We build handling cells for machine shops, foundries and packing lines, and sell the arms through our catalogue as well. We need our own six-axis industrial robot arm, about 400 a year, in the middle of the price range: reliability sells it, but buyers do compare prices.

1. Payload 30 kg, with its centre up to 130 mm in front of the tool face and 50 mm to the side.
2. Reach 2700 mm from the vertical axis to the wrist centre.
3. It must serve stations all round its base, the full circle.
4. At least 120°/s on the three main axes and 225°/s on the three wrist axes.
5. Repeatability ±0.1 mm.
6. With the wrist straight, the front 1000 mm must enter a machine opening 250 mm square, with none of the arm's own cables outside it.
7. Tools fit ISO 9409-1-63-4-M6. The foot takes four M20 anchors on a 500 mm square.
8. Our existing cabinet feeds it, from 400 V three-phase. It stands apart and is not part of this job.
9. One 6 bar air line and ten 24 V signals, brought up to just behind the forearm for the customer's gripper.
10. IP54 overall. The wrist works in coolant and needs IP67.
11. Two shifts a day, in halls up to 40 °C.
12. If the power fails, every axis must hold its load.
13. A customer's fitter must be able to change a damaged wrist on site, without opening the main gears or rewiring the arm.
14. Not over 650 kg, for the floors and trucks that our customers have.

## Design

**What 2700 mm does to the shoulder**

I split the reach first. The shoulder stands 200 mm forward of the vertical axis, the upper arm is 1150 mm, and the forearm runs 1338 mm on a line 185 mm above the elbow. Stretched, that is 200 + 1150 + √(1338² + 185²) = 2701 mm.

The worst load case is the arm stretched level. The payload's centre is then 2.75 m from the shoulder: 30 × 9.81 × 2.75 = 810 N m. The links weigh more on it than the load does. With estimated masses of 134 kg for the upper arm, 61 for the elbow, 37 for the forearm and 5 for the tool end, the total comes to about 3000 N m.

A spring balancer or a parallel linkage could relieve that. The linkage would let the elbow motor sit at the shoulder, but that motor weighs 11 kg and costs 11 × 9.81 × 1.15 = 124 N m. This doesn't pay for extra bearings and a smaller elbow range. So the arm is a plain chain with a motor at each joint.

Gearing follows from repeatability. One arc-minute of play at the shoulder is 0.7 mm at the wrist, so ordinary planetary boxes are out. Axes 1 to 4 get cycloidal reducers, whose own main bearings carry the links, and axes 5 and 6 get strain wave units.

- **Axis 2:** 28 N m × 158.6, less a fifth for losses, gives 3550 N m against the 3000 needed. The reducer is rated 3720.
- **Axis 3:** 9.5 × 121 × 0.8 = 920 N m against about 850. This is the thinnest margin of the main axes.
- **Axis 1:** no gravity, only inertia, of which the load alone is 30 × 2.95² = 261 kg m². It has 4100 N m at peak.
- **Axis 4:** 200 N m against 75 from a load held square to the forearm. Its reducer is chosen by the forearm's tilting moment instead. I estimate 1720 N m in running, against 1764 allowed, and that only because the controller holds axis 3 to 2200 N m of the 2700 that its motor could give.

**A wrist that goes through the opening**

The usual way to a slim wrist is to put its motors behind the elbow and run concentric shafts through the forearm. That takes long nested shafts, their bearings and two more bevel pairs, and each roll of axis 4 would turn the wrist's gears too. Two 400 W motors weigh 2.9 kg together, and in the fork they add only 2.9 × 9.81 × 2.3 = 65 N m at the shoulder. So they lie crosswise in the fork, one behind the other, and each drives forward by a toothed belt under a side cover. Axis 6 goes on through a cross shaft and a mitre pair. The fork is 223 mm wide over its covers.

Axis 5 carries the load 255 mm out: 30 × 9.81 × 0.255 = 75 N m, plus a few for the tilt housing. It has 82. Axis 6 sees 15 N m and has 51.

The price is heat. The motors are sealed in and cool only through their plates and the fork's walls.

**Cables that turn with the arm**

Axes 1 and 4 are hollow, with steel tubes of 62 and 29 mm bore. Their motors therefore stand beside the axis and drive a wheel round the tube. At axis 1 the pinion pushes sideways with 43 N m / (0.032 m × cos 20°) = 1430 N at peak, so it gets a ball bearing of its own. At axis 4 it is about 360 N, for which the motor's shaft has still to be checked.

A slack loop under the base's dome gives each cable 1.2 m in which to twist 180°. The harness then loops round the far side of the shoulder, runs through the upper arm and ends behind the forearm. There a block carries a 12-pole socket and the air fittings. The wrist's four leads have plugs of their own at the rear of axis 4 and run inside the forearm.

A full circle needs more than a fixed stop. A 40 mm dog against a 20 mm post at 193 mm radius would lose 18°. I let the post swing: a lever on the base gives way by 18.8° each side before it lands on rubber, so the hard stops lie at ±181.5°.

**Iron, aluminium and sand**

At 400 a year, patterns and cores pay and metal dies for pieces this large don't. The links are sand castings with 3 mm of stock on machined faces.

The base, turret, upper arm and elbow are ductile iron. The upper arm has 10 mm walls. In aluminium it would need 10 × 170 / 72 = 24 mm for the same stiffness, which saves only a tenth of the weight. In the forearm the sum turns round. Its 7 mm aluminium wall would be 3 mm in iron, thinner than I want to pour in sand, so forearm, fork, covers and tilt housing are A356-T6.

The two seats of the upper arm are cut in one clamping, because axes 2 and 3 must be parallel. The arm is longer than our mill's travel, so this is done on a larger gantry mill.

On axes 1 to 4 the links centre on the reducers' rims. A dowel only clocks them, and its slot is 8 × 6.04 mm for a 6 mm pin. It floats ±1 mm along the radius, so it can't fight the rim.

Gears are hobbed from 16MnCr5 and case-hardened, shafts and tubes turned from C45, and brackets and plates laser cut. Motors, reducers, bearings, seals, belts and mitre gears are bought.

**Building and changing it**

The turret is built with reducer 1 and bolted to the base from below. Then come motor 1 and the shoulder drive, the upper arm, the elbow with both its drives, and the forearm with its wrist, whose covers follow. The harness comes complete and goes in once the links are together: brackets, rubber bushes and grommets are open or slit, so cables are laid in from the side.

To change a wrist, the fitter unplugs four leads, takes off the cap behind axis 4, frees its sockets, undoes eight M8 screws and draws forearm and wrist off together. The gears of axis 4 stay closed behind their collar. The new unit and the cap go on with fresh flange sealant.

**Against the brief**

1. Payload: not shown. At rest axis 5 needs 78 N m of 82 and axis 3 about 850 of 920, on estimated masses and with the wrist motors' heat left out. Both must be worked out with weighed parts and hot motors, and a drive that falls short enlarged. In motion it is to be tested, since the bearings of reducer 4 have almost no margin and rely on the controller's limit.
2. Reach: met, 2701 mm.
3. Full circle: met, ±180° in software.
4. Speed: met, 134°/s on the slowest main axis and 255°/s on the slowest wrist axis.
5. Repeatability: to be tested.
6. Opening: met, 223 mm wide and 178 high over the dress-pack pegs.
7. Tool face: met, for tools that centre in its 40 mm bore and for those that centre on its 80 mm rim. Left flush with the reducer's 86 mm nose, the rim would be 6 mm too wide for the second kind. Anchors: met, four 24 mm holes on a 500 mm square.
8. Supply: met on voltage, all motors are for 400 V; the match with the cabinet's drives is to be tested. Lifting the stretched arm at full speed takes 3000 × 2.34 = 7 kW at the shoulder alone, before losses; the cabinet's 7 kVA must be checked for such peaks, or that speed cut.
9. Air and signals: met, one 8 mm line and 12 poles.
10. IP54 and IP67: to be tested. The slit rubber disc between forearm and wrist stops mist, not standing water, so flange sealant closes the joints at both ends of the forearm and under the cap behind axis 4 too. Reducers 5 and 6 have no output seals in the model yet and must get them first.
11. Two shifts at 40 °C: to be tested, the wrist motors first, once their temperature and the reducers' life are worked out.
12. Holding: every motor has a brake. At the shoulder it must hold 3000 / 158.6 = 19 N m; the brakes' torques have still to be specified, then tested.
13. Wrist change: met in layout; the time is to be tested.
14. Mass: met, about 550 kg by my sum of the links against 650. The specified mass, 520 kg, must be corrected when the arm is weighed.

Price is not costed; quotes must be asked for.

Three weak spots stay open. The shoulder's cable loop bends to an estimated 125 mm where I want at least 122.5, so the harness needs a mark, not in the model yet, and must not be laid shorter. With the forearm folded right back, the sleeve at the elbow bends to about 94 mm, a miss: its guide must be moved or the range of axis 3 cut. 
The third is the gravest. The rubber stops are made for a blow at teaching speed: from full speed the brakes do most of the work, and a stop that was struck is changed. If a brake fails, the arm could break through and hit someone, so before release the stops of axes 1 to 3 must be made to catch it alone, at full speed with 30 kg on it, as ISO 10218-1 asks. This need is missed. At axis 1 and 172°/s the load alone brings ½ × 261 × 3.0² = 1175 J. Stopped within 20 mm at the dog, that is 59 kN on average, and the links add theirs. The energy at each axis, the stroke of a buffer that takes it, and the strength of dog, lever, pivot and lugs have still to be worked out. The model doesn't have such stops: its own are those made for teaching speed.

design.py (build123d, millimetres) builds the pieces and their assembly, and ends with product, the parts list, where each made piece names the folder of its shop programs. Its other words: bodies: what moves as one, the first standing still; joins: how the copies of a body hold; joints: a tree, each at 0 in the pose drawn; stops: copies that meet at the end of a range; couples: gears, screws, belts and cables; followers: pushed along until they touch; cables: drawn only; order: each copy with the way it comes from, and how far; show: about six seconds of the product at work; stands: false if it is held, hung or bolted down; mounted: what a wall, door or bench holds; pushed: stays until it is moved on; carries: the load of its use; yearly: how many are made in a year; spec: the ratings, loads, sizes and flows of such a product; drives: what moves each axis; tools: tool points with their payload. Part 1 of 5:

FILE: design.py
"""Six-axis industrial robot arm: 30 kg at 2700 mm. It reaches toward -x; the motors stand out toward -y."""

import math
from dataclasses import dataclass, replace
from functools import cache

from build123d import *


# ---------------------------------------------------------------- frames, holes and screws

HERE = Location()
FLIP = Rot(180, 0, 0)
ACROSS = Rot(-90, 0, 0)  # z along +y: axes 2, 3 and 5
ALONG = Rot(0, -90, 0)  # z along -x: axes 4 and 6
ON_END = (Align.CENTER, Align.CENTER, Align.MIN)
CENTRE = ((0, 0),)
PITCH = {3: 0.5, 4: 0.7, 5: 0.8, 6: 1, 8: 1.25, 10: 1.5, 12: 1.75, 16: 2}
CLEARANCE = {3: 3.4, 4: 4.5, 5: 5.5, 6: 6.6, 8: 9, 10: 11, 12: 13.5}
COUNTERBORE = {4: 8, 5: 10, 6: 11, 8: 15, 10: 18, 12: 20}
CAP_HEAD = {3: (5.5, 2.5), 4: (7, 3), 5: (8.5, 4), 6: (10, 5), 8: (13, 6), 10: (16, 8), 12: (18, 10)}  # ISO 4762: head, key
BUTTON_HEAD = {5: (9.5, 2.75, 3), 6: (10.5, 3.3, 4)}  # ISO 7380: head, height, key
KEYS = {14: (5, 2, 2.3), 19: (6, 2.5, 2.8), 22: (6, 2.5, 2.8), 35: (10, 3, 3.3)}  # DIN 6885, by shaft: width, proud of the shaft, depth in the hub
DRILL_POINT = 140
PLAY = 0.04  # of a spigot in its bore, on the diameter
LARGE_PLAY = 0.1  # of the forearm's large turned spigot
PRESS = 0.02  # of a dowel in its hole
RING_PRESS = 0.01  # of one ring of each ball bearing, which has C3 clearance
RING_PLAY = 0.02  # of its other ring, which slides into place
END_PLAY = 0.4  # behind a bearing that must not be pinched
STOCK = 3  # on the faces of castings that are machined
DRAFT = 1.5


def level(axis, height, way=1):
    """A face square to an axis, at a height along it; way=-1 looks back."""
    return axis * Pos(0, 0, height) * (FLIP if way < 0 else HERE)


def polar(radius, angle):
    return radius * math.cos(math.radians(angle)), radius * math.sin(math.radians(angle))


def spaced(count, first=0):
    return tuple(first + 360 * k / count for k in range(count))


def circle_of(pcd, angles):
    return tuple(polar(pcd / 2, angle) for angle in angles)


def grid_of(xs, ys):
    return tuple((x, y) for x in xs for y in ys)


@dataclass(frozen=True, eq=False)
class Holes:
    """Like holes in one face, whose z points out of the metal. kind: drill, tap, ream, or flat for a counterbore."""

    kind: str
    d: float
    face: Location
    spots: tuple
    depth: float
    pitch: float = 0
    above: float = 1  # the cut begins so far above the face
    lead: float = 1  # the drill goes so far beyond a reamer

    @property
    def core(self):
        return {"tap": round(self.d - self.pitch + 0.001, 1), "ream": round(self.d - (0.2 if self.d <= 13 else 0.5), 1)}.get(self.kind, self.d)

    @property
    def core_depth(self):
        return self.depth + {"tap": 2 * self.pitch, "ream": self.lead}.get(self.kind, 0)

    @property
    def point(self):
        return 0 if self.kind == "flat" else self.core / 2 / math.tan(math.radians(DRILL_POINT / 2))

    @property
    def places(self):
        return [self.face * Pos(x, y) for x, y in self.spots]

    def on(self, place):
        """The same holes, as the piece that stands at this place has them."""
        return replace(self, face=place.inverse() * self.face)

    def at(self, place):
        return replace(self, face=place * self.face)

    def through(self, wall):
        return replace(self, depth=wall + 2 * self.pitch)


@dataclass(frozen=True, eq=False)
class Bolts:
    """Like screws. The heads bear on seat, and the thread begins grip below it."""

    size: int
    length: int
    seat: Location
    spots: tuple
    grip: float
    standard: str = "ISO4762"

    @property
    def places(self):
        return [self.seat * Pos(x, y) for x, y in self.spots]

    @property
    def tapped(self):
        pitch = PITCH[self.size]
        return Holes("tap", self.size, level(self.seat, -self.grip), self.spots, self.length - self.grip + 2 * pitch, pitch)

    @property
    def clear(self):
        return Holes("drill", CLEARANCE[self.size], self.seat, self.spots, self.grip + 1)

    @property
    def clear_from_below(self):
        return Holes("drill", CLEARANCE[self.size], level(self.seat, -self.grip, -1), tuple((x, -y) for x, y in self.spots), self.grip + STOCK + 1)

    def sunk(self, depth):
        return Holes("flat", COUNTERBORE[self.size], level(self.seat, depth), self.spots, depth)

    def at(self, place):
        return replace(self, seat=place * self.seat)


@dataclass(frozen=True, eq=False)
class Seat:
    """A milled floor and the room above it: round, or (length, width, corner radius). A bore that fits has a lead-in."""

    floor: Location
    size: float | tuple
    height: float
    lead: float = 0


@dataclass(frozen=True, eq=False)
class Groove:
    """For an O-ring in a face, which squeezes it by a quarter."""

    face: Location
    bore: int
    cord: float

    @property
    def radius(self):
        return (self.bore + self.cord) / 2

    @property
    def width(self):
        return round(1.4 * self.cord)

    @property
    def depth(self):
        return round(0.75 * self.cord, 1)


def plug_hole(face, spots, wall):
    return Holes("tap", 10, face, spots, wall + 2, 1)  # M10x1, for a DIN 906 grease plug


DOWEL = (6, 16)
DOWEL_SLOT = (8, DOWEL[0] + PLAY, 2.5)  # in a link, for the dowel of its reducer: length, width, corner radius
WRIST_PIN = (4, 8)  # pressed into its link, it slides into a strain wave unit's output
GAUGE_PIN = (4, 6)


def dowel_holes(face, spot, dowel=DOWEL):
    """A dowel across a joint face: its tight hole below the face, and the sliding one above it."""
    d, depth = dowel[0], dowel[1] / 2 + 1
    return Holes("ream", d - PRESS, face, (spot,), depth), Holes("ream", d + PRESS, face * FLIP, ((spot[0], -spot[1]),), depth)


def gauge_hole(axis, radius, height, angle=0):
    """Each axis has one in both its links. They line up at its zero, where a two-pin gauge drops in to set the encoder."""
    return Holes("ream", GAUGE_PIN[0], axis * Rot(0, 0, angle) * Pos(radius, 0, height) * Rot(0, 90, 0), CENTRE, GAUGE_PIN[1], lead=0)


# ---------------------------------------------------------------- axes and links

SHOULDER_OFFSET = 200
SHOULDER_HEIGHT = 560
ARM_LENGTH = 1150
ELBOW_OFFSET = 185
FOREARM_LENGTH = 1338
FLANGE_DISTANCE = 120
RANGES = {1: (-180, 180), 2: (-90, 135), 3: (-185, 80), 4: (-200, 200), 5: (-130, 130), 6: (-360, 360)}  # from upper arm upright, forearm level
POSE = {1: 0, 2: -27.5, 3: -3, 4: 0, 5: 30.5, 6: 0}
OVERTRAVEL = 1.5  # from a software limit to its hard stop

SHOULDER = Pos(-SHOULDER_OFFSET, 0, SHOULDER_HEIGHT)
AXIS_2 = SHOULDER * ACROSS  # in the turret
AXIS_3 = Pos(0, 0, ARM_LENGTH) * ACROSS  # in the upper arm
AXIS_4 = Pos(0, 0, ELBOW_OFFSET) * ALONG  # in the elbow housing
ARM = SHOULDER * Rot(0, -POSE[2], 0)
ELBOW = ARM * Pos(0, 0, ARM_LENGTH) * Rot(0, -POSE[3], 0)
FOREARM = ELBOW * AXIS_4
FORK = ELBOW * Pos(-FOREARM_LENGTH, 0, ELBOW_OFFSET)
TILT = FORK * Rot(0, -POSE[5], 0)

# ---------------------------------------------------------------- servo motors (mounting face at z = 0, shaft toward +z, sockets toward +x)

SHAFT_COLLAR = 5  # from the mounting face to the shoulder that a gear or pulley bears on


@dataclass(frozen=True)
class Servo:
    rating: str
    frame: int
    body: int
    cap: int
    cap_length: int
    flange: int
    pilot: float
    pcd: int
    screw: int
    shaft: int
    shaft_length: float
    end_screw: int
    socket: int  # thread of the power socket
    grams: int

    @property
    def spots(self):
        return circle_of(self.pcd, spaced(4, 45))

    @property
    def key(self):
        """From and to, along the shaft."""
        return SHAFT_COLLAR + 2, self.shaft_length - 5

    @property
    def sockets(self):
        """Power and signal: the top of each, and its thread. The smallest motor has both on the end of its cap."""
        if self.socket == SMALL_SOCKET[0]:
            return [(Pos(-self.cap / 4, side * self.cap / 4, -self.body - self.cap_length - SMALL_SOCKET[1]) * FLIP, self.socket) for side in (-1, 1)]
        return [(Pos(width / 2 + SOCKET_HEIGHT, 0, z - self.body) * Rot(0, 90, 0), d)
                for width, z, d in ((self.frame, self.socket + 6, self.socket), (self.cap, -self.cap_length / 2, SIGNAL_SOCKET))]


MOTOR_1 = Servo("130 frame, 3 kW, 14.3 N m, 4000 rpm at most, 400 V", 130, 224, 86, 42, 13, 110, 145, 8, 22, 55, 6, 23, 14000)
MOTOR_2 = Servo("180 frame, 4.4 kW, 28 N m, 4000 rpm at most, 400 V", 180, 262, 104, 58, 18, 114.3, 200, 12, 35, 79, 8, 40, 28000)
MOTOR_3 = Servo("130 frame, 2 kW, 9.5 N m, 4000 rpm at most, 400 V", 130, 183, 92, 42, 13, 110, 145, 8, 22, 55, 6, 23, 11000)
MOTOR_4 = Servo("80 frame, 1 kW, 3.2 N m, 4000 rpm at most, 400 V", 80, 128, 64, 24, 9, 70, 90, 6, 19, 35, 6, 17, 3800)
WRIST_MOTOR = Servo("60 frame, 400 W, 1.27 N m, 6000 rpm at most, 400 V", 60, 102, 44, 24, 7, 50, 70, 5, 14, 30, 5, 12, 1450)
SOCKET_HEIGHT = 16
SIGNAL_SOCKET = 17
SMALL_SOCKET = (12, 10)  # M12: thread, height

# ---------------------------------------------------------------- cycloidal reducers (output face at z = 0, depths toward -z)


@dataclass(frozen=True)
class Cycloid:
    rating: str
    length: int
    flange_d: int
    flange: tuple  # depths of its two faces
    body_d: int
    body: tuple
    ring_d: int  # circle of the pins
    pins: int
    pin_d: int
    carrier_d: int
    plate: int  # thickness of the output plate
    disc: int
    eccentric_d: int
    bore: int
    module: float
    sun: int
    crank_teeth: int
    gears: tuple
    case_screws: tuple  # size, circle, angles
    output_screws: tuple  # size, spots
    centre_bearing: tuple  # bore, outside, width; empty unless the reducer is hollow
    seal: int  # width of its own lip seal between case and carrier; 0 if it is sold without
    dowel: tuple  # radius and angle, in the output face; between two cranks, where an anvil can back the carrier
    grams: int

    @property
    def crank_radius(self):
        return self.module * (self.sun + self.crank_teeth) / 2

    @property
    def throw(self):
        return round(0.3 * self.ring_d / self.pins, 1)

    @property
    def race(self):
        """Bore, outside and width of a main bearing."""
        return self.carrier_d - 10, self.ring_d + self.pin_d + 4, self.disc * 2 // 3

    @property
    def discs_end(self):
        return self.plate + 2 * self.disc + 1.4

    @property
    def ratio(self):
        return 1 + self.pins * self.crank_teeth / self.sun

    @property
    def output_seal(self):
        return self.carrier_d, self.race[1], self.seal

    @property
    def dowel_hole(self):
        return dowel_holes(HERE, polar(*self.dowel))[0]

    def dowel_slot(self, face):
        """In the link on this output face. It points at the axis: the pilot centres the link, and the dowel only clocks it."""
        (radius, angle), depth = self.dowel, self.dowel_hole.depth
        return Seat(level(face * Rot(0, 0, angle) * Pos(radius, 0), depth, -1), DOWEL_SLOT, depth)

    def case_bolts(self, length, under_head=0, beyond=0):
        size, pcd, angles = self.case_screws
        return Bolts(size, length, level(HERE, under_head - self.flange[0]), circle_of(pcd, angles), self.flange[1] - self.flange[0] + under_head + beyond)

    def output_bolts(self, length, wall):
        size, spots = self.output_screws
        return Bolts(size, length, level(HERE, wall), spots, wall)


def between_cranks(pcd, *offsets):
    return circle_of(pcd, [angle + offset for angle in spaced(3, 60) for offset in offsets])


MOTOR_1_ANGLE = 60  # from the rear, toward the motor side
REDUCER_1 = Cycloid("size 200, hollow, 1960 N m", 94, 336, (71, 101), 290, (10, 123), 260, 44, 8, 252, 34, 20, 44, 70, 2, 50, 40, (97, 111),
                    (12, 314, spaced(16, MOTOR_1_ANGLE)[1:]), (12, between_cranks(210, -21, -7, 7, 21)), (90, 115, 13), 10, (90, 60), 50000)
REDUCER_2 = Cycloid("size 380, 3720 N m", 123, 325, (40, 65), 280, (8, 123), 250, 40, 10, 242, 44, 24, 46, 58, 1.5, 17, 67, (3, 18),
                    (12, 302, spaced(16)), (12, between_cranks(204, -24, -12, 0, 12, 24) + between_cranks(152, -8.5, 8.5)), (), 12, (58, 60), 44000)
REDUCER_3 = Cycloid("size 125, 1225 N m", 85, 221, (20, 40), 186, (6, 85), 166, 40, 6, 160, 32, 16, 30, 40, 1, 21, 63, (3, 15),
                    (10, 204, spaced(12, 15)), (10, between_cranks(132, -24.75, -8.25, 8.25, 24.75) + between_cranks(92, 0)), (), 10, (73, 60), 14000)
# Reducer 4 is chosen by the forearm's tilting moment: 560 N m at rest, 1720 with axis 3 at the 2200 N m that the controller allows it, 2110 in an emergency stop
REDUCER_4 = Cycloid("size 50, hollow, 490 N m, tilting moment 1764 N m and 3528 N m momentary", 64, 222, (8, 26), 184, (6, 64), 164, 42, 6, 146, 20, 14, 26, 35, 1.5, 36, 30, (67, 77),
                    (8, 204, spaced(8, 22.5)), (8, between_cranks(120, -18, 0, 18)), (45, 58, 7), 0, (46, 60), 14000)
GREASE_PORT = Holes("drill", 6, HERE, ((0, 112),), REDUCER_1.plate)  # through the output plate of reducer 1, its lowest point
O_RING_CORD = 3
O_RING_PLACE = {REDUCER_1: 117, REDUCER_2: 73, REDUCER_3: 48, REDUCER_4: 34}  # depth of the groove in the case's pilot
BACKLASH = 0.05  # of each gear, in modules

# ---------------------------------------------------------------- base

FOOT = 566
FOOT_CORNER = 35
FOOT_LEVELS = (8, 32, 40)  # underside, plate, diagonal ribs
FOOT_PAD = 125
FOOT_RIB = 100
ANCHORS = 500  # four M20 on a square
DOME = [(252, 20), (249, 48), (234, 90), (205, 133), (176, 160)]
DOME_TOP = DOME[-1][1]
DOME_WALL = 13
BASE_CEILING = 128
TUNNEL_WIDTH = 200
BOX_FRONT = 262
BOX_WIDTH = 300
BOX_TOP = 203
BOX_WALL = 11
REAR_LEAN = 7
REAR_FACE = Pos(364, 0, 110) * Rot(0, 90 - REAR_LEAN, 0) * Rot(0, 0, 90)  # its x runs across the box
REAR_WINDOW = (236, 124, 16)
BATTERY_BOX = (230, 146)  # width, top
BATTERY_FACE = Pos(0, 275, 88) * ACROSS
BATTERY_WINDOW = (180, 70, 12)
# The hard stops' rubber bears the drives' peak torque and a blow at teaching speed. From full speed the brakes do most of the work, and a stop that was struck is changed.
# Still open: before release, the stops of axes 1 to 3 must be made to catch the arm alone, at full speed with 30 kg on it
STOP_PIVOT = Pos(305, 0, BOX_TOP)
STOP_CHEEKS = (228, 322, 140, 238)  # from, to, width over both, top
STOP_GAP = 96
LEVER = (112, 20, 50, 29.8)  # from the eye to the middle of the tip, width of the tip, of the eye, thickness
LEVER_SWING = 18.8
PIVOT_SCREW = (20, 40, 16, 22)  # ISO 7379: shoulder, its length, thread, its length
PIVOT_SUNK = 10  # the shoulder, not the thread, takes the lever's blow
BUFFER = (-75, 36, 28)  # rubber horseshoe between the lever and the cheeks: from and to x, height
PAD_SLEEVE = (6.2, 8, 7)  # the stops' screws are tightened on these, not on the rubber
PAD_HOLE = (7.7, 11.5, 8)  # grips its sleeve: diameter, counterbore, and the floor under it
BUFFER_BOLTS = Bolts(6, 16, level(HERE, PAD_SLEEVE[2]), grid_of((7,), (-37, 37)), PAD_SLEEVE[2], "ISO7380")
SHEET = 3
PLATE = 6  # thick enough for the sockets' and the earth's threads
GASKET_SHEET = 1
GASKET = 0.8  # as the screws squeeze it

OUTPUT_1 = 154
REDUCER_1_AT = level(HERE, OUTPUT_1, -1)
OUTPUT_BOLTS_1 = REDUCER_1.output_bolts(40, OUTPUT_1 - BASE_CEILING - 2).at(REDUCER_1_AT)
PLATE_SIZE = (284, 172, 8)
PLATE_BOLTS = Bolts(6, 16, level(REAR_FACE, GASKET + PLATE), grid_of((-130, -44, 44, 130), (-74, 74)), GASKET + PLATE)
HATCH_SIZE = (222, 106, 8)
HATCH_BOLTS = Bolts(5, 12, level(BATTERY_FACE, GASKET + SHEET), grid_of((-100, 0, 100), (-44, 44)), GASKET + SHEET)
FLOOR_COVER = (520, 2)  # under the dome: diameter, thickness
FLOOR_FACE = level(HERE, FOOT_LEVELS[0] + 2, -1)
FLOOR_AT = level(FLOOR_FACE, GASKET)
FLOOR_OPENING = 484
FLOOR_BOLTS = Bolts(5, 10, level(FLOOR_AT, FLOOR_COVER[1]), circle_of(502, spaced(8, 22.5)), GASKET + FLOOR_COVER[1], "ISO7380")
EARTH_TAG = (12, 1, 26)  # ring terminal: eye, thickness, length
EARTH_BOSS = 20  # inside the box
EARTH_FACE = level(REAR_FACE, -76) * Pos(100, 20)
BASE_EARTH_BOLT = Bolts(6, 8, level(EARTH_FACE, EARTH_TAG[1]), CENTRE, EARTH_TAG[1])
JACK_HOLES = Holes("tap", 10, level(HERE, FOOT_LEVELS[1]), ((-262, -110), (-262, 110), (110, -262), (135, 262)), 27, PITCH[10])  # for levelling screws
DRAIN = plug_hole(Pos(0, -169, 146.5) * level(ACROSS, 0, -1), CENTRE, 8)  # in the dome's notch; old grease leaves reducer 1 here
ZERO_PAD = 202  # radius of its face
ANCHOR_SPOTS = grid_of((-ANCHORS / 2, ANCHORS / 2), (-ANCHORS / 2, ANCHORS / 2))
BASE_SEATS = [
    *[Seat(Pos(x, y) * FLIP * Rot(0, 0, 90), (FOOT_PAD + 60, FOOT_PAD + 60, 0), STOCK + 1) for x, y in grid_of(*[((FOOT_PAD - FOOT) / 2, (FOOT - FOOT_PAD) / 2)] * 2)],
    Seat(FLOOR_FACE, FLOOR_COVER[0] + 2, STOCK),
    Seat(level(HERE, OUTPUT_1), REDUCER_1.carrier_d + PLAY, DOME_TOP - OUTPUT_1, 1),
    REDUCER_1.dowel_slot(REDUCER_1_AT),
    Seat(STOP_PIVOT * Pos(-20, 0), (150, STOP_GAP, 11), 40),
    Seat(level(STOP_PIVOT, -PIVOT_SUNK), PIVOT_SCREW[0], PIVOT_SUNK),
    Seat(REAR_FACE, (BOX_WIDTH + 40, 260, 0), STOCK + 2),
    Seat(BATTERY_FACE * Pos(0, -12), (BATTERY_BOX[0] + 20, 130, 0), STOCK + 1),
]
BASE_HOLES = [
    OUTPUT_BOLTS_1.clear, OUTPUT_BOLTS_1.sunk(3), PLATE_BOLTS.tapped, HATCH_BOLTS.tapped, JACK_HOLES,
    Holes("drill", 24, FLIP, ANCHOR_SPOTS, FOOT_LEVELS[2] + 2),
    Holes("flat", 44, level(HERE, FOOT_LEVELS[2]), ANCHOR_SPOTS, 2),
    Holes("ream", 12, level(HERE, 0, -1), ((-250, 195), (195, 250)), 20),  # floor dowels
    Holes("tap", PIVOT_SCREW[2], STOP_PIVOT, CENTRE, PIVOT_SUNK + PIVOT_SCREW[3] + 4, PITCH[PIVOT_SCREW[2]]),
    FLOOR_BOLTS.tapped, Holes("flat", EARTH_BOSS + 4, level(EARTH_FACE, STOCK + 1), CENTRE, STOCK + 1), BASE_EARTH_BOLT.tapped,
    BUFFER_BOLTS.at(STOP_PIVOT).tapped, replace(GREASE_PORT, face=level(HERE, OUTPUT_1), spots=((0, -GREASE_PORT.spots[0][1]),), depth=9),
]
BASE_SIDE_HOLES = [DRAIN, Holes("drill", GREASE_PORT.d, DRAIN.face, CENTRE, 58), gauge_hole(HERE, ZERO_PAD, 150, 180)]

# ---------------------------------------------------------------- neck ring and turret

NECK_D = 356
NECK_BOTTOM = 167
NECK_TOP = 265
NECK_FLANGE = NECK_TOP - OUTPUT_1 - REDUCER_1.flange[1]
DOG = (205, 40)  # radius of its tip, width
CASE_BOLTS_1 = REDUCER_1.case_bolts(60, beyond=NECK_FLANGE).at(REDUCER_1_AT)
NECK_AT = level(HERE, NECK_TOP, -1)
NECK_SEATS = [
    Seat(FLIP, 460, STOCK + 1),
    Seat(level(HERE, NECK_FLANGE), REDUCER_1.flange_d + 1, NECK_TOP - NECK_BOTTOM),
    Seat(level(FLIP, -NECK_FLANGE - STOCK - 1), REDUCER_1.body_d + 0.2, NECK_FLANGE + STOCK + 1, 1),
    Seat(HERE, REDUCER_1.body_d + 0.2, NECK_FLANGE, 1.5),  # the reducer's O-ring comes in at this end
]
NECK_HOLES = [CASE_BOLTS_1.clear_from_below.on(NECK_AT)]

PLATTER = [(180, 310, 5), (243, 310, 8), (243, 330, 8), (224, 330, 6), (198, 357, 12)]
DECK = PLATTER[-1][1]
TURRET_WALL = 14
WHEEL_1, PINION_1 = 106, 32  # teeth
MOTOR_1_RADIUS = REDUCER_1.module * (WHEEL_1 + PINION_1) / 2
MOTOR_1_FACE = 378
MOTOR_1_SPOT = Rot(0, 0, -MOTOR_1_ANGLE) * Pos(MOTOR_1_RADIUS, 0)
MOTOR_1_AT = level(MOTOR_1_SPOT, MOTOR_1_FACE, -1)
GREASE_BOSS = MOTOR_1_SPOT * Rot(0, 0, 45) * Pos(112, 0, 358) * Rot(0, 90, 0)
TOP_BEARING_1 = 309  # underside of the centre gear's upper bearing
TUBE_SEAL_1 = (70, 90, 10)
PINION_BEARING = (45, 75, 16)  # 6009, takes the pinion's side load off the motor's shaft
PINION_SLEEVE = (309, 329)  # from and to z, of its seat
NECK_LUG = (195, 30, 280, 135)  # radius, width, underside, angle
DRUM = [(175, -85), (175, 84, 30), (186, 112, 20), (186, 174 + STOCK)]  # radius, y
DRUM_FACE = DRUM[-1][1] - STOCK
DRUM_BORE = 326
DRUM_FLOOR = 68
RIM = (-8, 0.28)  # y of the drum's rim at the axis, and its slope upward
BUTTRESS = [(-92, 697), (62, 578, 150), (150, 440, 150), (172, 335)]  # x, z
BUTTRESS_BACK = 104  # 8 clear of the arm's stop lug
PEDESTAL_BACK = 128  # under the drum
CABLE_WINDOW = (52, 450, 92)  # x, z, diameter
MOTOR_2_FACE = 65
SHOULDER_WALL = 88
OUTPUT_2 = 215
MOTOR_2_AT = level(AXIS_2, MOTOR_2_FACE) * Rot(0, 0, 90)
REDUCER_2_AT = level(AXIS_2, OUTPUT_2)
CASE_BOLTS_2 = REDUCER_2.case_bolts(45).at(REDUCER_2_AT)
PAD = (52, 34, 20)  # stop pads of 90 Shore rubber; the lugs meet their whole face
PAD_SPOTS = grid_of((PAD[0] / 2 - 8,), (-8, 8))
SHOULDER_LUG = (192, 240, 70, 112)  # on the upper arm: from and to radius, width, y of its tip


def stop_face(axis, angle, way, radius, lug_width, y):
    """Where a pad's back lies, for a lug that arrives at an angle from upright, turning forward (1) or back (-1)."""
    return axis * Rot(0, -angle, 0) * Pos(-way * (lug_width / 2 + PAD[2]), y, radius) * Location(Plane((0, 0, 0), (0, 0, 1), (way, 0, 0)))


def motor_bolts(motor, length):
    return Bolts(motor.screw, length, level(HERE, -motor.flange, -1), motor.spots, motor.flange)


def pad_bolts(face):
    return replace(BUFFER_BOLTS, spots=PAD_SPOTS).at(face)


SHOULDER_STOPS = [stop_face(SHOULDER, limit + way * OVERTRAVEL, way, 217, SHOULDER_LUG[2], 130) for way, limit in zip((-1, 1), RANGES[2])]
MOTOR_BOLTS_1 = motor_bolts(MOTOR_1, 25).at(MOTOR_1_AT)
MOTOR_BOLTS_2 = motor_bolts(MOTOR_2, 30).at(MOTOR_2_AT)
TURRET_GROOVES = [Groove(MOTOR_1_AT * FLIP, 117, 2), Groove(MOTOR_2_AT * FLIP, 122, 2)]  # under the motors' flanges
HARNESS = 35  # wrap-round braided sleeve, 32 inside: its ten lines fill 46 % of it
CLAMP = (84, 20, 2)  # saddle over the harness: length, width, thickness
GUIDE = (20, 70)  # bracket with an eye for it: foot behind the screws, height of the eye
GROMMETS = {HARNESS: 44, 14: 20, 11: 16, 7: 12}  # slit; they grip their cable: its diameter, and the hole in the sheet
SLIT = 0.5  # through which a cable is laid into a rubber disc
DECK_BUSH = (96, 8, 6.5)  # closes the turret round the cables: diameter, thickness, depth of its recess
DECK_BORE = 78
DECK_HOLES = {"trunk": (0, -10), "power 1": (18, 11.5), "encoder 1": (9, 22), "power 2": (-15, 14.5), "encoder 2": (-2, 23.5)}
DECK_CLAMP = (126, 1)  # two half rings squeeze the bush: diameter, gap between them
DECK_BOLTS = Bolts(5, 12, level(HERE, SHEET), circle_of(112, (45, 135)), SHEET)
DECK_CLAMPS = [level(HERE, DECK) * Rot(0, 0, angle) for angle in spaced(2, 45)]
CLAMP_SPOTS = grid_of((-33, 33), (0,))


def clamp_bolts(face, sheet=SHEET):
    return Bolts(6, 12, level(face, sheet), CLAMP_SPOTS, sheet)


GUIDE_PAD = (88, 34, 22)  # on the deck, in line with the cable window
TURRET_CLAMP = Pos(*DECK_HOLES["trunk"], DECK + GUIDE_PAD[2]) * Rot(0, 0, -30) * Pos(0, 170)
DECK_PLUGS = plug_hole(level(HERE, DECK), (polar(122, 5), polar(122, -122)), TURRET_WALL + 2)
DRUM_PLUGS = plug_hole(level(AXIS_2, DRUM_FLOOR, -1), circle_of(292, (90, 270)), SHOULDER_WALL - DRUM_FLOOR)
BOSS_PLUG = plug_hole(GREASE_BOSS, CENTRE, 10)
TURRET_SEATS = [
    Seat(level(HERE, NECK_TOP, -1), 420, STOCK + 1),
    Seat(level(REDUCER_1_AT, -REDUCER_1.body[1] - 1), REDUCER_1.body_d + PLAY, OUTPUT_1 + REDUCER_1.body[1] + 1 - NECK_TOP, 1),
    Seat(level(HERE, TOP_BEARING_1, -1), 150, STOCK + 1),
    Seat(level(HERE, TOP_BEARING_1 + REDUCER_1.centre_bearing[2], -1), REDUCER_1.centre_bearing[1] + RING_PLAY, REDUCER_1.centre_bearing[2], 1),
    Seat(level(HERE, TOP_BEARING_1 + 16, -1), 107, 4),
    Seat(level(HERE, TOP_BEARING_1 + 17 + TUBE_SEAL_1[2], -1), TUBE_SEAL_1[1], TUBE_SEAL_1[2] + 1, 1),
    Seat(level(MOTOR_1_SPOT, MOTOR_1_FACE), 250, STOCK + 1),
    Seat(level(MOTOR_1_SPOT, MOTOR_1_FACE - 12), MOTOR_1.pilot + PLAY, 12, 1),
    Seat(level(MOTOR_1_SPOT, PINION_SLEEVE[0] - 1), PINION_BEARING[1] + RING_PLAY, PINION_SLEEVE[1] - PINION_SLEEVE[0] + 1, 1),
    Seat(level(AXIS_2, DRUM_FACE), 400, STOCK + 1),
    Seat(level(REDUCER_2_AT, -REDUCER_2.flange[1]), REDUCER_2.flange_d + 2, DRUM_FACE - OUTPUT_2 + REDUCER_2.flange[1] + 1),
    Seat(level(REDUCER_2_AT, -REDUCER_2.flange[1] - 34), REDUCER_2.body_d + PLAY, 34, 1),
    Seat(level(AXIS_2, MOTOR_2_FACE, -1), 280, STOCK + 1),
    Seat(level(AXIS_2, SHOULDER_WALL + 1, -1), MOTOR_2.pilot + PLAY, SHOULDER_WALL + 1 - MOTOR_2_FACE, 1),
]
TURRET_HOLES = [
    CASE_BOLTS_1.tapped, CASE_BOLTS_2.tapped, MOTOR_BOLTS_1.tapped, MOTOR_BOLTS_2.tapped, DECK_PLUGS, DRUM_PLUGS, BOSS_PLUG,
    Holes("drill", 6, GREASE_BOSS, CENTRE, 64), clamp_bolts(TURRET_CLAMP).tapped, *[pad_bolts(face).tapped for face in SHOULDER_STOPS],
    *[DECK_BOLTS.at(place).tapped for place in DECK_CLAMPS], gauge_hole(HERE, DOG[0], 285, 180), gauge_hole(AXIS_2, DRUM[-1][0], 160, 180),
]

# ---------------------------------------------------------------- upper arm (axis 2 at the origin, axis 3 above it)

ARM_HUB = 350
ARM_WIDTHS = (216, 196)  # low down, and under the elbow
ARM_TOP = 204
ARM_PARTING = 206
ARM_NEAR = [(202, -190), (202, 170, 900), (168, 1040, 900), (168, 1270)]  # y, z
ARM_FAR = [(218, 1270), (262, 1000, 900), (372, 150, 60), (292, -25, 400), (250, -190)]
ARM_WALL = 10
GATE_PAD = (50, 15)  # flat under the hub, where the runner is cut off
ARM_SKIRT = (342, 325, 178)  # outside, inside, y of its rim
HUB_RECESS = (314, 243)  # diameter, floor
TOP_RECESS = (166, 162)
ARM_WINDOW = (620, 125, 68)  # height of its middle, length, width
CABLE_SLOTS = ((400, 790), 170, 60)  # in the far face
OUTPUT_3 = 135
ELBOW_BOSS = (196, 132)  # diameter, face
ELBOW_LUG = (122, 166, 44, 164, 52.5)  # on the elbow: from and to radius, width, y of its tip, angle from upright
OUTPUT_BOLTS_2 = REDUCER_2.output_bolts(45, HUB_RECESS[1] - 2 - OUTPUT_2).at(level(ACROSS, OUTPUT_2))
OUTPUT_BOLTS_3 = REDUCER_3.output_bolts(40, TOP_RECESS[1] - 2 - OUTPUT_3).at(level(AXIS_3, OUTPUT_3))
STOP_BLOCK = 38  # thickness of the block behind each of the elbow's pads
ELBOW_STOPS = [stop_face(Pos(0, 0, ARM_LENGTH), ELBOW_LUG[4] + limit + way * OVERTRAVEL, way, 142, ELBOW_LUG[2], 150) for way, limit in zip((-1, 1), RANGES[3])]


def arm_face(line, z, way):
    """A place on the long near (-1) or far (1) face of the upper arm."""
    (y0, z0, *_), (y1, z1, *_) = line[1:3]
    slope = (y1 - y0) / (z1 - z0)
    return Pos(0, y0 + slope * (z - z0), z) * Rot(-math.degrees(math.atan(slope)), 0, 0) * level(ACROSS, 0, way)


ARM_CLAMPS = [arm_face(ARM_FAR, z, 1) for z in (245, 945)]
ARM_BOSSES = Holes("tap", 8, level(arm_face(ARM_NEAR, 296, -1), 3), ((0, 0), (78, 84), (78, 120)), 18, PITCH[8])  # for the user's dress pack
ARM_STRIP = (112, 14, 6)  # low pad across the near face, round the first boss: length, width, corner radius
ARM_PLUGS = [plug_hole(level(axis, floor), CENTRE, 21) for axis, (_, floor) in ((ACROSS, HUB_RECESS), (AXIS_3, TOP_RECESS))]
ARM_SEATS = [
    Seat(level(ACROSS, OUTPUT_2 - 5, -1), 290, STOCK + 1),
    Seat(level(ACROSS, OUTPUT_2, -1), REDUCER_2.carrier_d + PLAY, 5, 1),
    REDUCER_2.dowel_slot(level(ACROSS, OUTPUT_2)),
    Seat(level(AXIS_3, ELBOW_BOSS[1], -1), ELBOW_BOSS[0] + 14, STOCK + 1),
    Seat(level(AXIS_3, OUTPUT_3, -1), REDUCER_3.carrier_d + PLAY, OUTPUT_3 - ELBOW_BOSS[1], 0.5),
    REDUCER_3.dowel_slot(level(AXIS_3, OUTPUT_3)),
]
ARM_HOLES = [
    OUTPUT_BOLTS_2.clear_from_below, OUTPUT_BOLTS_2.sunk(3), OUTPUT_BOLTS_3.clear_from_below, OUTPUT_BOLTS_3.sunk(3), ARM_BOSSES, *ARM_PLUGS,
    *[replace(clamp_bolts(face).tapped, depth=16) for face in ARM_CLAMPS], *[pad_bolts(face).tapped for face in ELBOW_STOPS],
    gauge_hole(ACROSS, ARM_HUB / 2, 225, 180), gauge_hole(AXIS_3, ELBOW_BOSS[0] / 2, 147),
]

# ---------------------------------------------------------------- elbow housing (axis 3 at the origin, axis 4 above it)

ELBOW_BARREL = (242, 30, 130)  # diameter, near and far face
ELBOW_FRONT = [(-118, -20), (-132, 28, 120), (-204, 84), (-204, 150)]  # x, z of the web's front wall
ELBOW_REAR = [(-90, 192), (58, 103)]
ELBOW_WALL = 12
MOTOR_3_FACE = -10
MOTOR_3_AT = level(ACROSS, MOTOR_3_FACE) * Rot(0, 0, 180)
REDUCER_3_AT = level(ACROSS, OUTPUT_3)
ROLL_FACE = 210  # along axis 4, from the plane of axis 3
ROLL_BARREL = [(72, 84, 8), (88, 104, 20), (94, 132, 12), (118, 143, 8), (118, ROLL_FACE + STOCK)]
ROLL_LUG = (24, 30, 128, 196)  # on top of the barrel, for the zero mark: length, width, radius, and its place along axis 4
WHEEL_4, PINION_4 = 83, 37  # teeth
MOTOR_4_RADIUS = REDUCER_4.module * (WHEEL_4 + PINION_4) / 2
MOTOR_4_FACE = 88
MOTOR_4_SPOT = AXIS_4 * Pos(0, -MOTOR_4_RADIUS)
MOTOR_4_AT = level(MOTOR_4_SPOT, MOTOR_4_FACE) * Rot(0, 0, 90)
MOTOR_4_LUG = (92, 47, 140)  # height, reach beyond the motor's axis, front
OUTPUT_4 = 216
REDUCER_4_AT = level(AXIS_4, OUTPUT_4)
REAR_BEARING_4 = 99
TUBE_SEAL_4 = (35, 52, 7)
LEAD_CAP = (72, 52, 48, 4)  # shuts the rear of axis 4, and holds the sockets of the wrist's leads: diameter, bore, length, end wall
LEAD_CAP_AT = level(AXIS_4, 86, -1)
LEAD_CAP_BOLTS = Bolts(5, 55, level(HERE, LEAD_CAP[2]), circle_of(62, spaced(3)), LEAD_CAP[2])
LEAD_SPOTS = grid_of((-11, 11), (-11, 11))
RING_SEAT = 11  # of the screws in the seal ring
CASE_BOLTS_3 = REDUCER_3.case_bolts(35).at(REDUCER_3_AT)
CASE_BOLTS_4 = REDUCER_4.case_bolts(45, under_head=RING_SEAT).at(REDUCER_4_AT)
MOTOR_BOLTS_3 = motor_bolts(MOTOR_3, 25).at(MOTOR_3_AT)
MOTOR_BOLTS_4 = motor_bolts(MOTOR_4, 16).at(MOTOR_4_AT)
ELBOW_GROOVES = [Groove(MOTOR_3_AT * FLIP, 117, 2), Groove(MOTOR_4_AT * FLIP, 74, 1.5)]  # under the motors' flanges
USER_BLOCK = (54, 66, 24)
USER_BLOCK_AT = Pos(-181, -125, ELBOW_OFFSET + 10) * level(ACROSS, 0, -1)
USER_BOLTS = Bolts(5, 25, level(USER_BLOCK_AT, 17), ((-19, -24), (19, -24)), 17)
ELBOW_SLOPE = Vector(ELBOW_REAR[1]) - Vector(ELBOW_REAR[0])
GUIDE_SLEW = 45  # with the forearm folded back, the conduit leaves past the upper arm
ELBOW_CLAMP = Pos(ELBOW_REAR[0][0], 80, ELBOW_REAR[0][1]) * Rot(0, math.degrees(math.atan2(-ELBOW_SLOPE.Y, ELBOW_SLOPE.X)), 0) * Pos(62, 0) * Rot(0, 0, GUIDE_SLEW)
ELBOW_PLUGS = [
    plug_hole(level(ACROSS, ELBOW_BARREL[1], -1), (polar(98, -93),), 15),
    plug_hole(Pos(-116, -MOTOR_4_RADIUS - MOTOR_4_LUG[1], ELBOW_OFFSET) * level(ACROSS, 0, -1), CENTRE, 14),
    plug_hole(Pos(-158.5, 0, ELBOW_OFFSET + ROLL_BARREL[-1][0]), CENTRE, 18),
]
ELBOW_SEATS = [
    Seat(level(ACROSS, ELBOW_BARREL[2]), ELBOW_BARREL[0] + 1, STOCK + 1),
    Seat(level(REDUCER_3_AT, -REDUCER_3.flange[1]), REDUCER_3.flange_d + 2, ELBOW_BARREL[2] - OUTPUT_3 + REDUCER_3.flange[1] + 1),
    Seat(level(REDUCER_3_AT, -REDUCER_3.flange[1] - 28), REDUCER_3.body_d + PLAY, 28, 1),
    Seat(level(ACROSS, MOTOR_3_FACE, -1), (150, 150, 20), STOCK + 1),
    Seat(level(ACROSS, MOTOR_3_FACE + 14, -1), MOTOR_3.pilot + PLAY, 14, 1),
    Seat(USER_BLOCK_AT, (USER_BLOCK[0] + 4, USER_BLOCK[1] + 16, 10), STOCK + 1),
    Seat(level(AXIS_4, ROLL_FACE), 260, STOCK + 1),
    Seat(level(REDUCER_4_AT, -REDUCER_4.flange[1]), REDUCER_4.flange_d + 2, ROLL_FACE - OUTPUT_4 + REDUCER_4.flange[1] + 1),
    Seat(level(REDUCER_4_AT, -REDUCER_4.flange[1] - 27), REDUCER_4.body_d + PLAY, 27, 1),
    Seat(level(AXIS_4, REAR_BEARING_4 + REDUCER_4.centre_bearing[2]), 84, STOCK + 1),
    Seat(level(AXIS_4, REAR_BEARING_4), REDUCER_4.centre_bearing[1] + RING_PLAY, REDUCER_4.centre_bearing[2], 0.5),
    Seat(level(AXIS_4, REAR_BEARING_4 - 1 - TUBE_SEAL_4[2]), TUBE_SEAL_4[1], TUBE_SEAL_4[2] + 1, 0.5),
    Seat(level(MOTOR_4_SPOT, MOTOR_4_FACE, -1), (104, 104, 10), STOCK + 3),
    Seat(level(MOTOR_4_SPOT, MOTOR_4_FACE + 14, -1), MOTOR_4.pilot + PLAY, 14, 0.5),
    Seat(LEAD_CAP_AT, LEAD_CAP[0] + 1, STOCK),
]
ELBOW_HOLES = [
    CASE_BOLTS_3.tapped, CASE_BOLTS_4.tapped, MOTOR_BOLTS_3.tapped, MOTOR_BOLTS_4.tapped, USER_BOLTS.tapped, LEAD_CAP_BOLTS.at(LEAD_CAP_AT).tapped, clamp_bolts(ELBOW_CLAMP).tapped, *ELBOW_PLUGS,
]
ELBOW_GAUGES = [gauge_hole(ACROSS, ELBOW_BARREL[0] / 2, 82), gauge_hole(AXIS_4, *ROLL_LUG[2:])]

# ---------------------------------------------------------------- seal ring, collar and forearm (half sections: radius, height, and a radius or, negative, a chamfer)

RING_AT = level(REDUCER_4_AT, -REDUCER_4.flange[0])
COLLAR_SEAL = (160, 180, 10)
RING_D = 240
RING_FACE = 21
SEAL_FLOOR = 13
SEAL_RING = [(REDUCER_4.body_d / 2 + PLAY / 2, 0, -0.5), (REDUCER_4.flange_d / 2, 0, -0.5), (REDUCER_4.flange_d / 2, 4), (RING_D / 2, 4, -1), (RING_D / 2, RING_FACE, -2), (94, RING_FACE), (94, 24, -0.5),
             (COLLAR_SEAL[1] / 2, 24, -1), (COLLAR_SEAL[1] / 2, SEAL_FLOOR), (85, SEAL_FLOOR), (85, 3), (REDUCER_4.body_d / 2 + PLAY / 2, 3)]
RING_HOLES = [CASE_BOLTS_4.clear.on(RING_AT), CASE_BOLTS_4.sunk(RING_FACE - RING_SEAT).on(RING_AT)]
RING_PLUG = plug_hole(Pos(0, RING_D / 2, 11) * ACROSS, CENTRE, 8)  # old grease leaves reducer 4 here
RING_SIDE_HOLES = [RING_PLUG, Holes("drill", 4, RING_PLUG.face, ((0, 1.5),), 36)]
COLLAR_D = 218
COLLAR_LENGTH = 74
COLLAR_BORE = 176
COLLAR_WALL = 18
COLLAR_AT = level(HERE, OUTPUT_4)
COLLAR = [(36, 0, -0.5), (REDUCER_4.carrier_d / 2 + PLAY / 2, 0), (REDUCER_4.carrier_d / 2 + PLAY / 2, -3, -0.5), (COLLAR_SEAL[0] / 2, -3, -1), (COLLAR_SEAL[0] / 2, 18),
          (COLLAR_D / 2, 18, -4), (COLLAR_D / 2, COLLAR_LENGTH, -0.5), (COLLAR_BORE / 2, COLLAR_LENGTH, -1), (COLLAR_BORE / 2, 32), (70, 32, -1), (70, COLLAR_WALL), (36, COLLAR_WALL, -1)]
OUTPUT_BOLTS_4 = REDUCER_4.output_bolts(30, COLLAR_WALL).at(COLLAR_AT)
FOREARM_AT = level(COLLAR_AT, COLLAR_LENGTH)
TUBE_LENGTH = 620
TUBE = [(84.5, 26, 4), (78, 190), (69.5, 460), (64.5, 558, 200), (76, 614, 30)]  # radius, height
TUBE_WALL = 7
TUBE_FLANGE = 22
WRIST_SPIGOT = 78
WRIST_LEDGE = 18
SPIGOT_LENGTH = 5
WRIST_SEAL = (77.5, 3)  # rubber, shuts the wrist off from the forearm; the spigot squeezes it by a fifth
WRIST_SOCKET = SPIGOT_LENGTH + 0.8 * WRIST_SEAL[1]
WRIST_LEADS = ((6, 5, 5), (5, -5, 5), (6, -5, -5), (5, 5, -5))  # power and encoder of motors 5 and 6: diameter, y, z
FOREARM_PEGS = ((192, 92), (423, 88))  # on top, for the user's dress pack: along the tube, radius of the top
FOREARM_BAR = (578, 86, 54, 18)  # across the underside: along the tube, radius of its face, length, width
FOREARM_BOLTS = Bolts(8, 40, level(FOREARM_AT, TUBE_FLANGE), circle_of(196, spaced(8, 22.5)), TUBE_FLANGE)  # heads stand on a turned face
FOREARM_LUG = 131  # radius of its top
# Forearm and wrist are built, tested and changed as one unit, which unplugs at the lead cap and comes off at the collar
WRIST_BOLTS = Bolts(8, 35, level(FOREARM_AT, TUBE_LENGTH - WRIST_LEDGE, -1), circle_of(92, spaced(8, 22.5)), WRIST_LEDGE)
COLLAR_DOWEL = dowel_holes(FOREARM_AT, (98, 0))
WRIST_DOWEL = dowel_holes(level(FOREARM_AT, TUBE_LENGTH), (48, 0))
COLLAR_HOLES = [OUTPUT_BOLTS_4.clear.on(COLLAR_AT), FOREARM_BOLTS.tapped.on(COLLAR_AT), COLLAR_DOWEL[0].on(COLLAR_AT)]
COLLAR_SLOT = REDUCER_4.dowel_slot(HERE)
FOREARM_HOLES = [
    *[holes.on(FOREARM_AT) for holes in (FOREARM_BOLTS.clear_from_below, WRIST_BOLTS.clear_from_below)],
    *[replace(holes.on(FOREARM_AT), lead=0) for holes in (COLLAR_DOWEL[1], WRIST_DOWEL[0])], gauge_hole(HERE, FOREARM_LUG, TUBE_FLANGE / 2),
]
PEG_HOLES = [Holes("tap", 6, Pos(-FOREARM_BAR[1], 0, FOREARM_BAR[0]) * Rot(0, -90, 0), grid_of((0,), (-17, 17)), 9, PITCH[6]),
             *[Holes("tap", 6, Pos(top, 0, z) * Rot(0, 90, 0), CENTRE, 9, PITCH[6]) for z, top in FOREARM_PEGS]]

# ---------------------------------------------------------------- wrist (axis 5 at the origin, the forearm toward +x)

FORK_IN_FOREARM = (ELBOW * AXIS_4).inverse() * FORK
FORK_END = FOREARM_LENGTH - OUTPUT_4 - COLLAR_LENGTH - TUBE_LENGTH
FORK_HEIGHT = 122
FORK_SIDE = 78
FORK_GAP = 114
FORK_WALL = 7
FORK_SECTIONS = [(200, 81, 61, 6), (225, 81, 61, 16), (250, 77, 60, 36), (272, 65, 58, 50), (292, 56, 56, 56)]  # x, half width, half height, corner radius
FORK_NECK = [(56, 292), (57, 300, 14), (75, 338, 50), (76, FORK_END + STOCK)]  # radius, x
CHEEK_SEAT = 66
WAVE_FLANGE = (107, 18, 32)  # strain wave unit, size 25: diameter, depths of the flange's two faces
WAVE_NOSE = 86
WAVE_BOSS = (80, 36)
WAVE_OUTPUT = 70
WAVE_CASE_SPOTS = circle_of(96, spaced(8, 22.5))
WAVE_OUTPUT_SPOTS = circle_of(54, spaced(16))
WAVE_PIN = (16, 0)
WAVE_RATIOS = {5: 80, 6: 50}
OUTPUT_5 = WAVE_FLANGE[1] - CHEEK_SEAT
TOOL_FLANGE_THICKNESS = 12
OUTPUT_6 = FLANGE_DISTANCE - TOOL_FLANGE_THICKNESS
NOSE_FACE = OUTPUT_6 - WAVE_FLANGE[2]
REDUCER_5_AT = level(ACROSS, OUTPUT_5)
REDUCER_6_AT = level(ALONG, OUTPUT_6)
WAVE_GRIP = WAVE_FLANGE[2] - WAVE_FLANGE[1]
CASE_BOLTS_5 = Bolts(5, 22, level(REDUCER_5_AT, -WAVE_FLANGE[2], -1), WAVE_CASE_SPOTS, WAVE_GRIP)

CASE_BOLTS_6 = Bolts(5, 25, level(REDUCER_6_AT, -WAVE_FLANGE[1]), WAVE_CASE_SPOTS, WAVE_GRIP)
OUTPUT_BOLTS_5 = Bolts(5, 16, level(REDUCER_5_AT, 8), WAVE_OUTPUT_SPOTS, 8)
OUTPUT_BOLTS_6 = Bolts(5, 14, level(REDUCER_6_AT, 6), WAVE_OUTPUT_SPOTS[1::2], 6)
CAP_AT = level(ACROSS, CHEEK_SEAT)
CAP_BOLTS = Bolts(5, 16, level(CAP_AT, 8), WAVE_CASE_SPOTS, 8)

BELT_PITCH = 5  # HTD 5M
BELT_WIDTH = 9
BELT_LINE = 0.57  # from a pulley's outside to the pitch line
BELT_TEETH = {5: 80, 6: 105}
DRIVEN_TEETH, MOTOR_TEETH = 24, 20
PULLEY_FACE = (86, 100)  # y of the driven pulleys' two ends
PULLEY_RIM = 4  # keeps belt 6 clear of the plugs of motor 5
PULLEY_SHAFT_END = 98.5
BELT_EDGE = (PULLEY_FACE[0] + PULLEY_RIM + PULLEY_FACE[1] - BELT_WIDTH) / 2  # half way between rim and cap
PULLEY_GROOVE = (3, 2.2)  # width, depth
PULLEY_CAP = 3
WRIST_MOTOR_FACE = 68  # the wrist is sealed: the motors lose their heat through their plates and the fork
MOTOR_PLATE = (62, 84, 5)
MOTOR_PLATE_CORNER = 8
MOTOR_PLATE_SPOTS = grid_of((-20, 20), (-36.5, 36.5))


def pitch_radius(teeth):
    return teeth * BELT_PITCH / (2 * math.pi)


def belt_centres(teeth):
    free = BELT_PITCH * (teeth - (DRIVEN_TEETH + MOTOR_TEETH) / 2)
    return free / 2 - (pitch_radius(DRIVEN_TEETH) - pitch_radius(MOTOR_TEETH)) ** 2 / free


SIDES = {5: level(ACROSS, 0, -1), 6: ACROSS}  # z points out of the cheek that holds the belt of that axis
WRIST_MOTOR_AT = {axis: level(side, WRIST_MOTOR_FACE) * Pos(belt_centres(BELT_TEETH[axis]), 0) for axis, side in SIDES.items()}
PLATE_SCREWS = {axis: Bolts(4, 12, level(place, MOTOR_PLATE[2]), MOTOR_PLATE_SPOTS, MOTOR_PLATE[2]) for axis, place in WRIST_MOTOR_AT.items()}
WRIST_MOTOR_BOLTS = motor_bolts(WRIST_MOTOR, 12)
COVER = (120, 256, 32)  # height, x of its tail, depth
COVER_TAIL = 26  # how far the tail slopes forward
COVER_WALL = 4
COVER_GASKET_SHEET = 2  # of 50 Shore: thick and soft, since the cover's nose has no room for a screw
COVER_GASKET = 1.6  # as the screws squeeze it, at 0.7 N m
COVER_AT = {axis: level(side, FORK_SIDE + COVER_GASKET) for axis, side in SIDES.items()}
COVER_BOLTS = Bolts(4, 25, level(HERE, 15), grid_of((38, 112, 186), (-50, 50)), 15 + COVER_GASKET)
COVER_HOLES = [COVER_BOLTS.clear_from_below, COVER_BOLTS.sunk(COVER[2] - 15)]
FORK_PLUG = Holes("tap", 24, level(Pos(212, 0), -FORK_HEIGHT / 2, -1), CENTRE, 20, 1.5)
FORK_GAUGE = gauge_hole(ACROSS, FORK_HEIGHT / 2, -62, -90)
FORK_SEATS = [
    *[seat for axis, side in SIDES.items() for seat in (
        Seat(level(side, FORK_SIDE) * Pos(100, 0), (350, 140, 0), STOCK + 1),
        Seat(level(side, CHEEK_SEAT), WAVE_FLANGE[0] + 1, FORK_SIDE - CHEEK_SEAT + 1),
        Seat(level(side, FORK_GAP / 2 - 1), WAVE_NOSE + PLAY, CHEEK_SEAT - FORK_GAP / 2 + 1, 0.5),
        Seat(WRIST_MOTOR_AT[axis], (MOTOR_PLATE[0] + 4, MOTOR_PLATE[1] + 2, MOTOR_PLATE_CORNER), FORK_SIDE - WRIST_MOTOR_FACE + 1))],
    Seat(level(ALONG, -FORK_END, -1), 170, STOCK + 1),
    Seat(level(ALONG, WRIST_SOCKET - FORK_END, -1), WRIST_SPIGOT + PLAY, WRIST_SOCKET, 1),
]
FORK_HOLES = [
    *[replace(bolts.tapped, depth=13) for bolts in (CASE_BOLTS_5, CAP_BOLTS, *PLATE_SCREWS.values())], WRIST_BOLTS.tapped.on(FORK_IN_FOREARM), WRIST_DOWEL[1].on(FORK_IN_FOREARM), FORK_PLUG,
    *[COVER_BOLTS.at(place).tapped for place in COVER_AT.values()], FORK_GAUGE,
]

TILT_BARREL = (118, 110)  # diameter, width
TILT_ROOM = (96, -38, 36)  # diameter, from and to y
TRUNNION_SEAT = 49
TRUNNION_AT = level(ACROSS, TRUNNION_SEAT)
TRUNNION_FLANGE = (83, 6)
TRUNNION_SPIGOT = 66
TRUNNION_BOLTS = Bolts(4, 14, level(TRUNNION_AT, TRUNNION_FLANGE[1]), circle_of(75, spaced(6, 30)), TRUNNION_FLANGE[1])
TILT_RIM = (110, 10)  # round the nose: diameter, width
TILT_PLUGS = plug_hole(Pos(TILT_BARREL[0] / 2, 0) * Rot(0, 90, 0), grid_of((0,), (-22, 22)), 12)  # inlet and outlet
TILT_GAUGES = [gauge_hole(ACROSS, TILT_BARREL[0] / 2, -46, -90), gauge_hole(ALONG, WAVE_FLANGE[0] / 2, 56, 180)]
TILT_SEATS = [
    Seat(level(ACROSS, OUTPUT_5 - 3, -1), WAVE_NOSE + 2, 5),
    Seat(level(ACROSS, OUTPUT_5, -1), WAVE_OUTPUT + PLAY, 3, 0.5),
    Seat(TRUNNION_AT, TRUNNION_FLANGE[0] + 1, 7),
    Seat(level(ACROSS, TILT_ROOM[2] - 1), TRUNNION_SPIGOT + PLAY, TRUNNION_SEAT - TILT_ROOM[2] + 1, 0.5),
    Seat(OUTPUT_BOLTS_5.seat, TRUNNION_SPIGOT - 1, 3),
    Seat(level(ALONG, NOSE_FACE), TILT_RIM[0] + 10, STOCK + 1),
    Seat(level(ALONG, NOSE_FACE - 8), WAVE_BOSS[0] + PLAY, 8, 0.5),
]
TILT_HOLES = [OUTPUT_BOLTS_5.clear_from_below, replace(dowel_holes(REDUCER_5_AT * FLIP, WAVE_PIN, WRIST_PIN)[0], depth=OUTPUT_BOLTS_5.grip + STOCK), TRUNNION_BOLTS.tapped, CASE_BOLTS_6.tapped, TILT_PLUGS, *TILT_GAUGES]

# ISO 9409-1-63-4-M6
TOOL_FLANGE = [(0, 0), (WAVE_OUTPUT / 2 + PLAY / 2, 0), (WAVE_OUTPUT / 2 + PLAY / 2, -3, -0.5), (40, -3, -0.5), (40, TOOL_FLANGE_THICKNESS, -1.5),
               (20, TOOL_FLANGE_THICKNESS, -0.5), (20, TOOL_FLANGE_THICKNESS - 6), (0, TOOL_FLANGE_THICKNESS - 6)]
TOOL_FACE = level(HERE, TOOL_FLANGE_THICKNESS)
TOOL_FLANGE_HOLES = [
    OUTPUT_BOLTS_6.clear.on(REDUCER_6_AT), OUTPUT_BOLTS_6.sunk(6).on(REDUCER_6_AT),
    Holes("tap", 6, TOOL_FACE, circle_of(63, spaced(4, 45)), TOOL_FLANGE_THICKNESS + 2, PITCH[6]), Holes("ream", 6, TOOL_FACE, circle_of(63, (0,)), 7),
    Holes("ream", WRIST_PIN[0] - PRESS, level(HERE, TOOL_FLANGE[-1][1]), (WAVE_PIN,), TOOL_FLANGE[-1][1] + 1),
]
FLANGE_GAUGE = gauge_hole(HERE, TOOL_FLANGE[3][0], 5, 180)  # across from the hole for the tool's pin, which it would break into

# ---------------------------------------------------------------- gears, tubes and the wrist's shafts


@dataclass(frozen=True)
class InputGear:
    """On a motor's shaft: z = 0 is the end of the hub."""

    motor: Servo
    module: float
    teeth: int
    hub: tuple  # diameter, length
    neck: float
    face: tuple  # from and to, of the teeth
    length: int
    screw: tuple  # its seat, its length
    journal: tuple = ()  # diameter, from and to, if it has a bearing of its own

    @property
    def fit(self):
        return self.motor.shaft_length - SHAFT_COLLAR - 3

    @property
    def relief(self):
        """Diameter and end of the groove that the broach runs out into."""
        return self.motor.shaft + 2 * KEYS[self.motor.shaft][2] + 2, self.fit + 6

    @property
    def half(self):
        bore, tip, hole, (start, end) = self.motor.shaft / 2 + 0.01, self.module * (self.teeth / 2 + 1), CLEARANCE[self.motor.end_screw] / 2, self.face
        hub, seat, (relief, floor) = self.hub[0] / 2, self.screw[0], self.relief
        outside = [(hub, self.hub[1], -2), (self.neck / 2, self.hub[1]), (self.neck / 2, start)] if self.neck else [(hub, start)]
        if self.journal:
            d, low, high = self.journal
            outside = [(hub, low - 1), (d / 2, low), (d / 2, high), (d / 2 + 4, high), (d / 2 + 4, start)]
        outside += [(tip, start) if self.neck else (tip, start, -0.5), (tip, end, -0.5)] + ([(hub, end), (hub, self.length, -1)] if self.length > end else [])
        head = [(COUNTERBORE[self.motor.end_screw] / 2, self.length), (COUNTERBORE[self.motor.end_screw] / 2, seat)] if seat < self.length else []
        return [(bore, 0, -0.5), (hub, 0, -1), *outside, *head, (hole, seat), (hole, floor), (relief / 2, floor), (relief / 2, self.fit), (bore, self.fit)]


@dataclass(frozen=True)
class CentreGear:
    """The reducer's sun, on two bearings round the cable tube, and the wheel that is shrunk on it. One bearing is pressed on it; it slides into the other, which is the reducer's."""

    reducer: Cycloid
    teeth: int
    wheel: tuple
    sun: tuple
    bore: int
    shrink: float

    @property
    def length(self):
        return self.sun[1] + 2 + self.reducer.centre_bearing[2]

    @property
    def shoulder(self):
        return self.length - self.reducer.centre_bearing[2] - END_PLAY

    @property
    def journal(self):
        return self.reducer.centre_bearing[0] + RING_PRESS

    @property
    def pilot(self):
        return self.reducer.centre_bearing[0] - RING_PLAY

    @property
    def neck(self):
        return self.reducer.centre_bearing[0] + 4

    @property
    def half(self):
        journal, neck, tip = self.journal / 2, self.neck / 2, self.reducer.module * (self.reducer.sun / 2 + 1)
        return [(self.bore / 2, 0, -0.5), (journal, 0, -0.5), (journal, self.wheel[1]), (neck, self.wheel[1]), (neck, self.sun[0]), (tip, self.sun[0], -0.5), (tip, self.sun[1], -0.5),
                (neck, self.sun[1]), (neck, self.shoulder), (self.pilot / 2, self.shoulder), (self.pilot / 2, self.length, -0.5), (self.bore / 2, self.length, -0.5)]

    @property
    def wheel_half(self):
        bore, hub, tip, start = (self.journal - self.shrink) / 2, self.neck / 2, self.reducer.module * (self.teeth / 2 + 1), self.reducer.centre_bearing[2]
        return [(bore, start, -0.5), (hub, start), (hub, self.wheel[0]), (tip, self.wheel[0], -0.5), (tip, self.wheel[1], -0.5), (bore, self.wheel[1], -0.5)]


GEAR_1 = InputGear(MOTOR_1, REDUCER_1.module, PINION_1, (44, 67), 0, (67, 89), 89, (82, 45), (PINION_BEARING[0] + RING_PRESS, 62 - PINION_BEARING[2], 62))
GEAR_2 = InputGear(MOTOR_2, REDUCER_2.module, REDUCER_2.sun, (54, 84), 21, (126, 143), 143, (143, 80))
GEAR_3 = InputGear(MOTOR_3, REDUCER_3.module, REDUCER_3.sun, (36, 58), 18, (124, 138), 138, (138, 100))
GEAR_4 = InputGear(MOTOR_4, REDUCER_4.module, PINION_4, (36, 14), 0, (14, 30), 39, (39, 20))
CENTRE_GEAR_1 = CentreGear(REDUCER_1, WHEEL_1, (17, 37), (55, 72), 74, 0.08)
CENTRE_GEAR_4 = CentreGear(REDUCER_4, WHEEL_4, (9, 23), (38, 51), 38, 0.05)


def tube_half(d, wall, length, flange_d, flange):
    return [(d / 2 - wall, -length, -1), (d / 2 - PLAY / 2, -length, -1), (d / 2 - PLAY / 2, 0), (flange_d / 2, 0, -0.5), (flange_d / 2, flange, -0.5), (d / 2 - wall, flange, -1.5)]


TUBE_TOP = DECK - 13
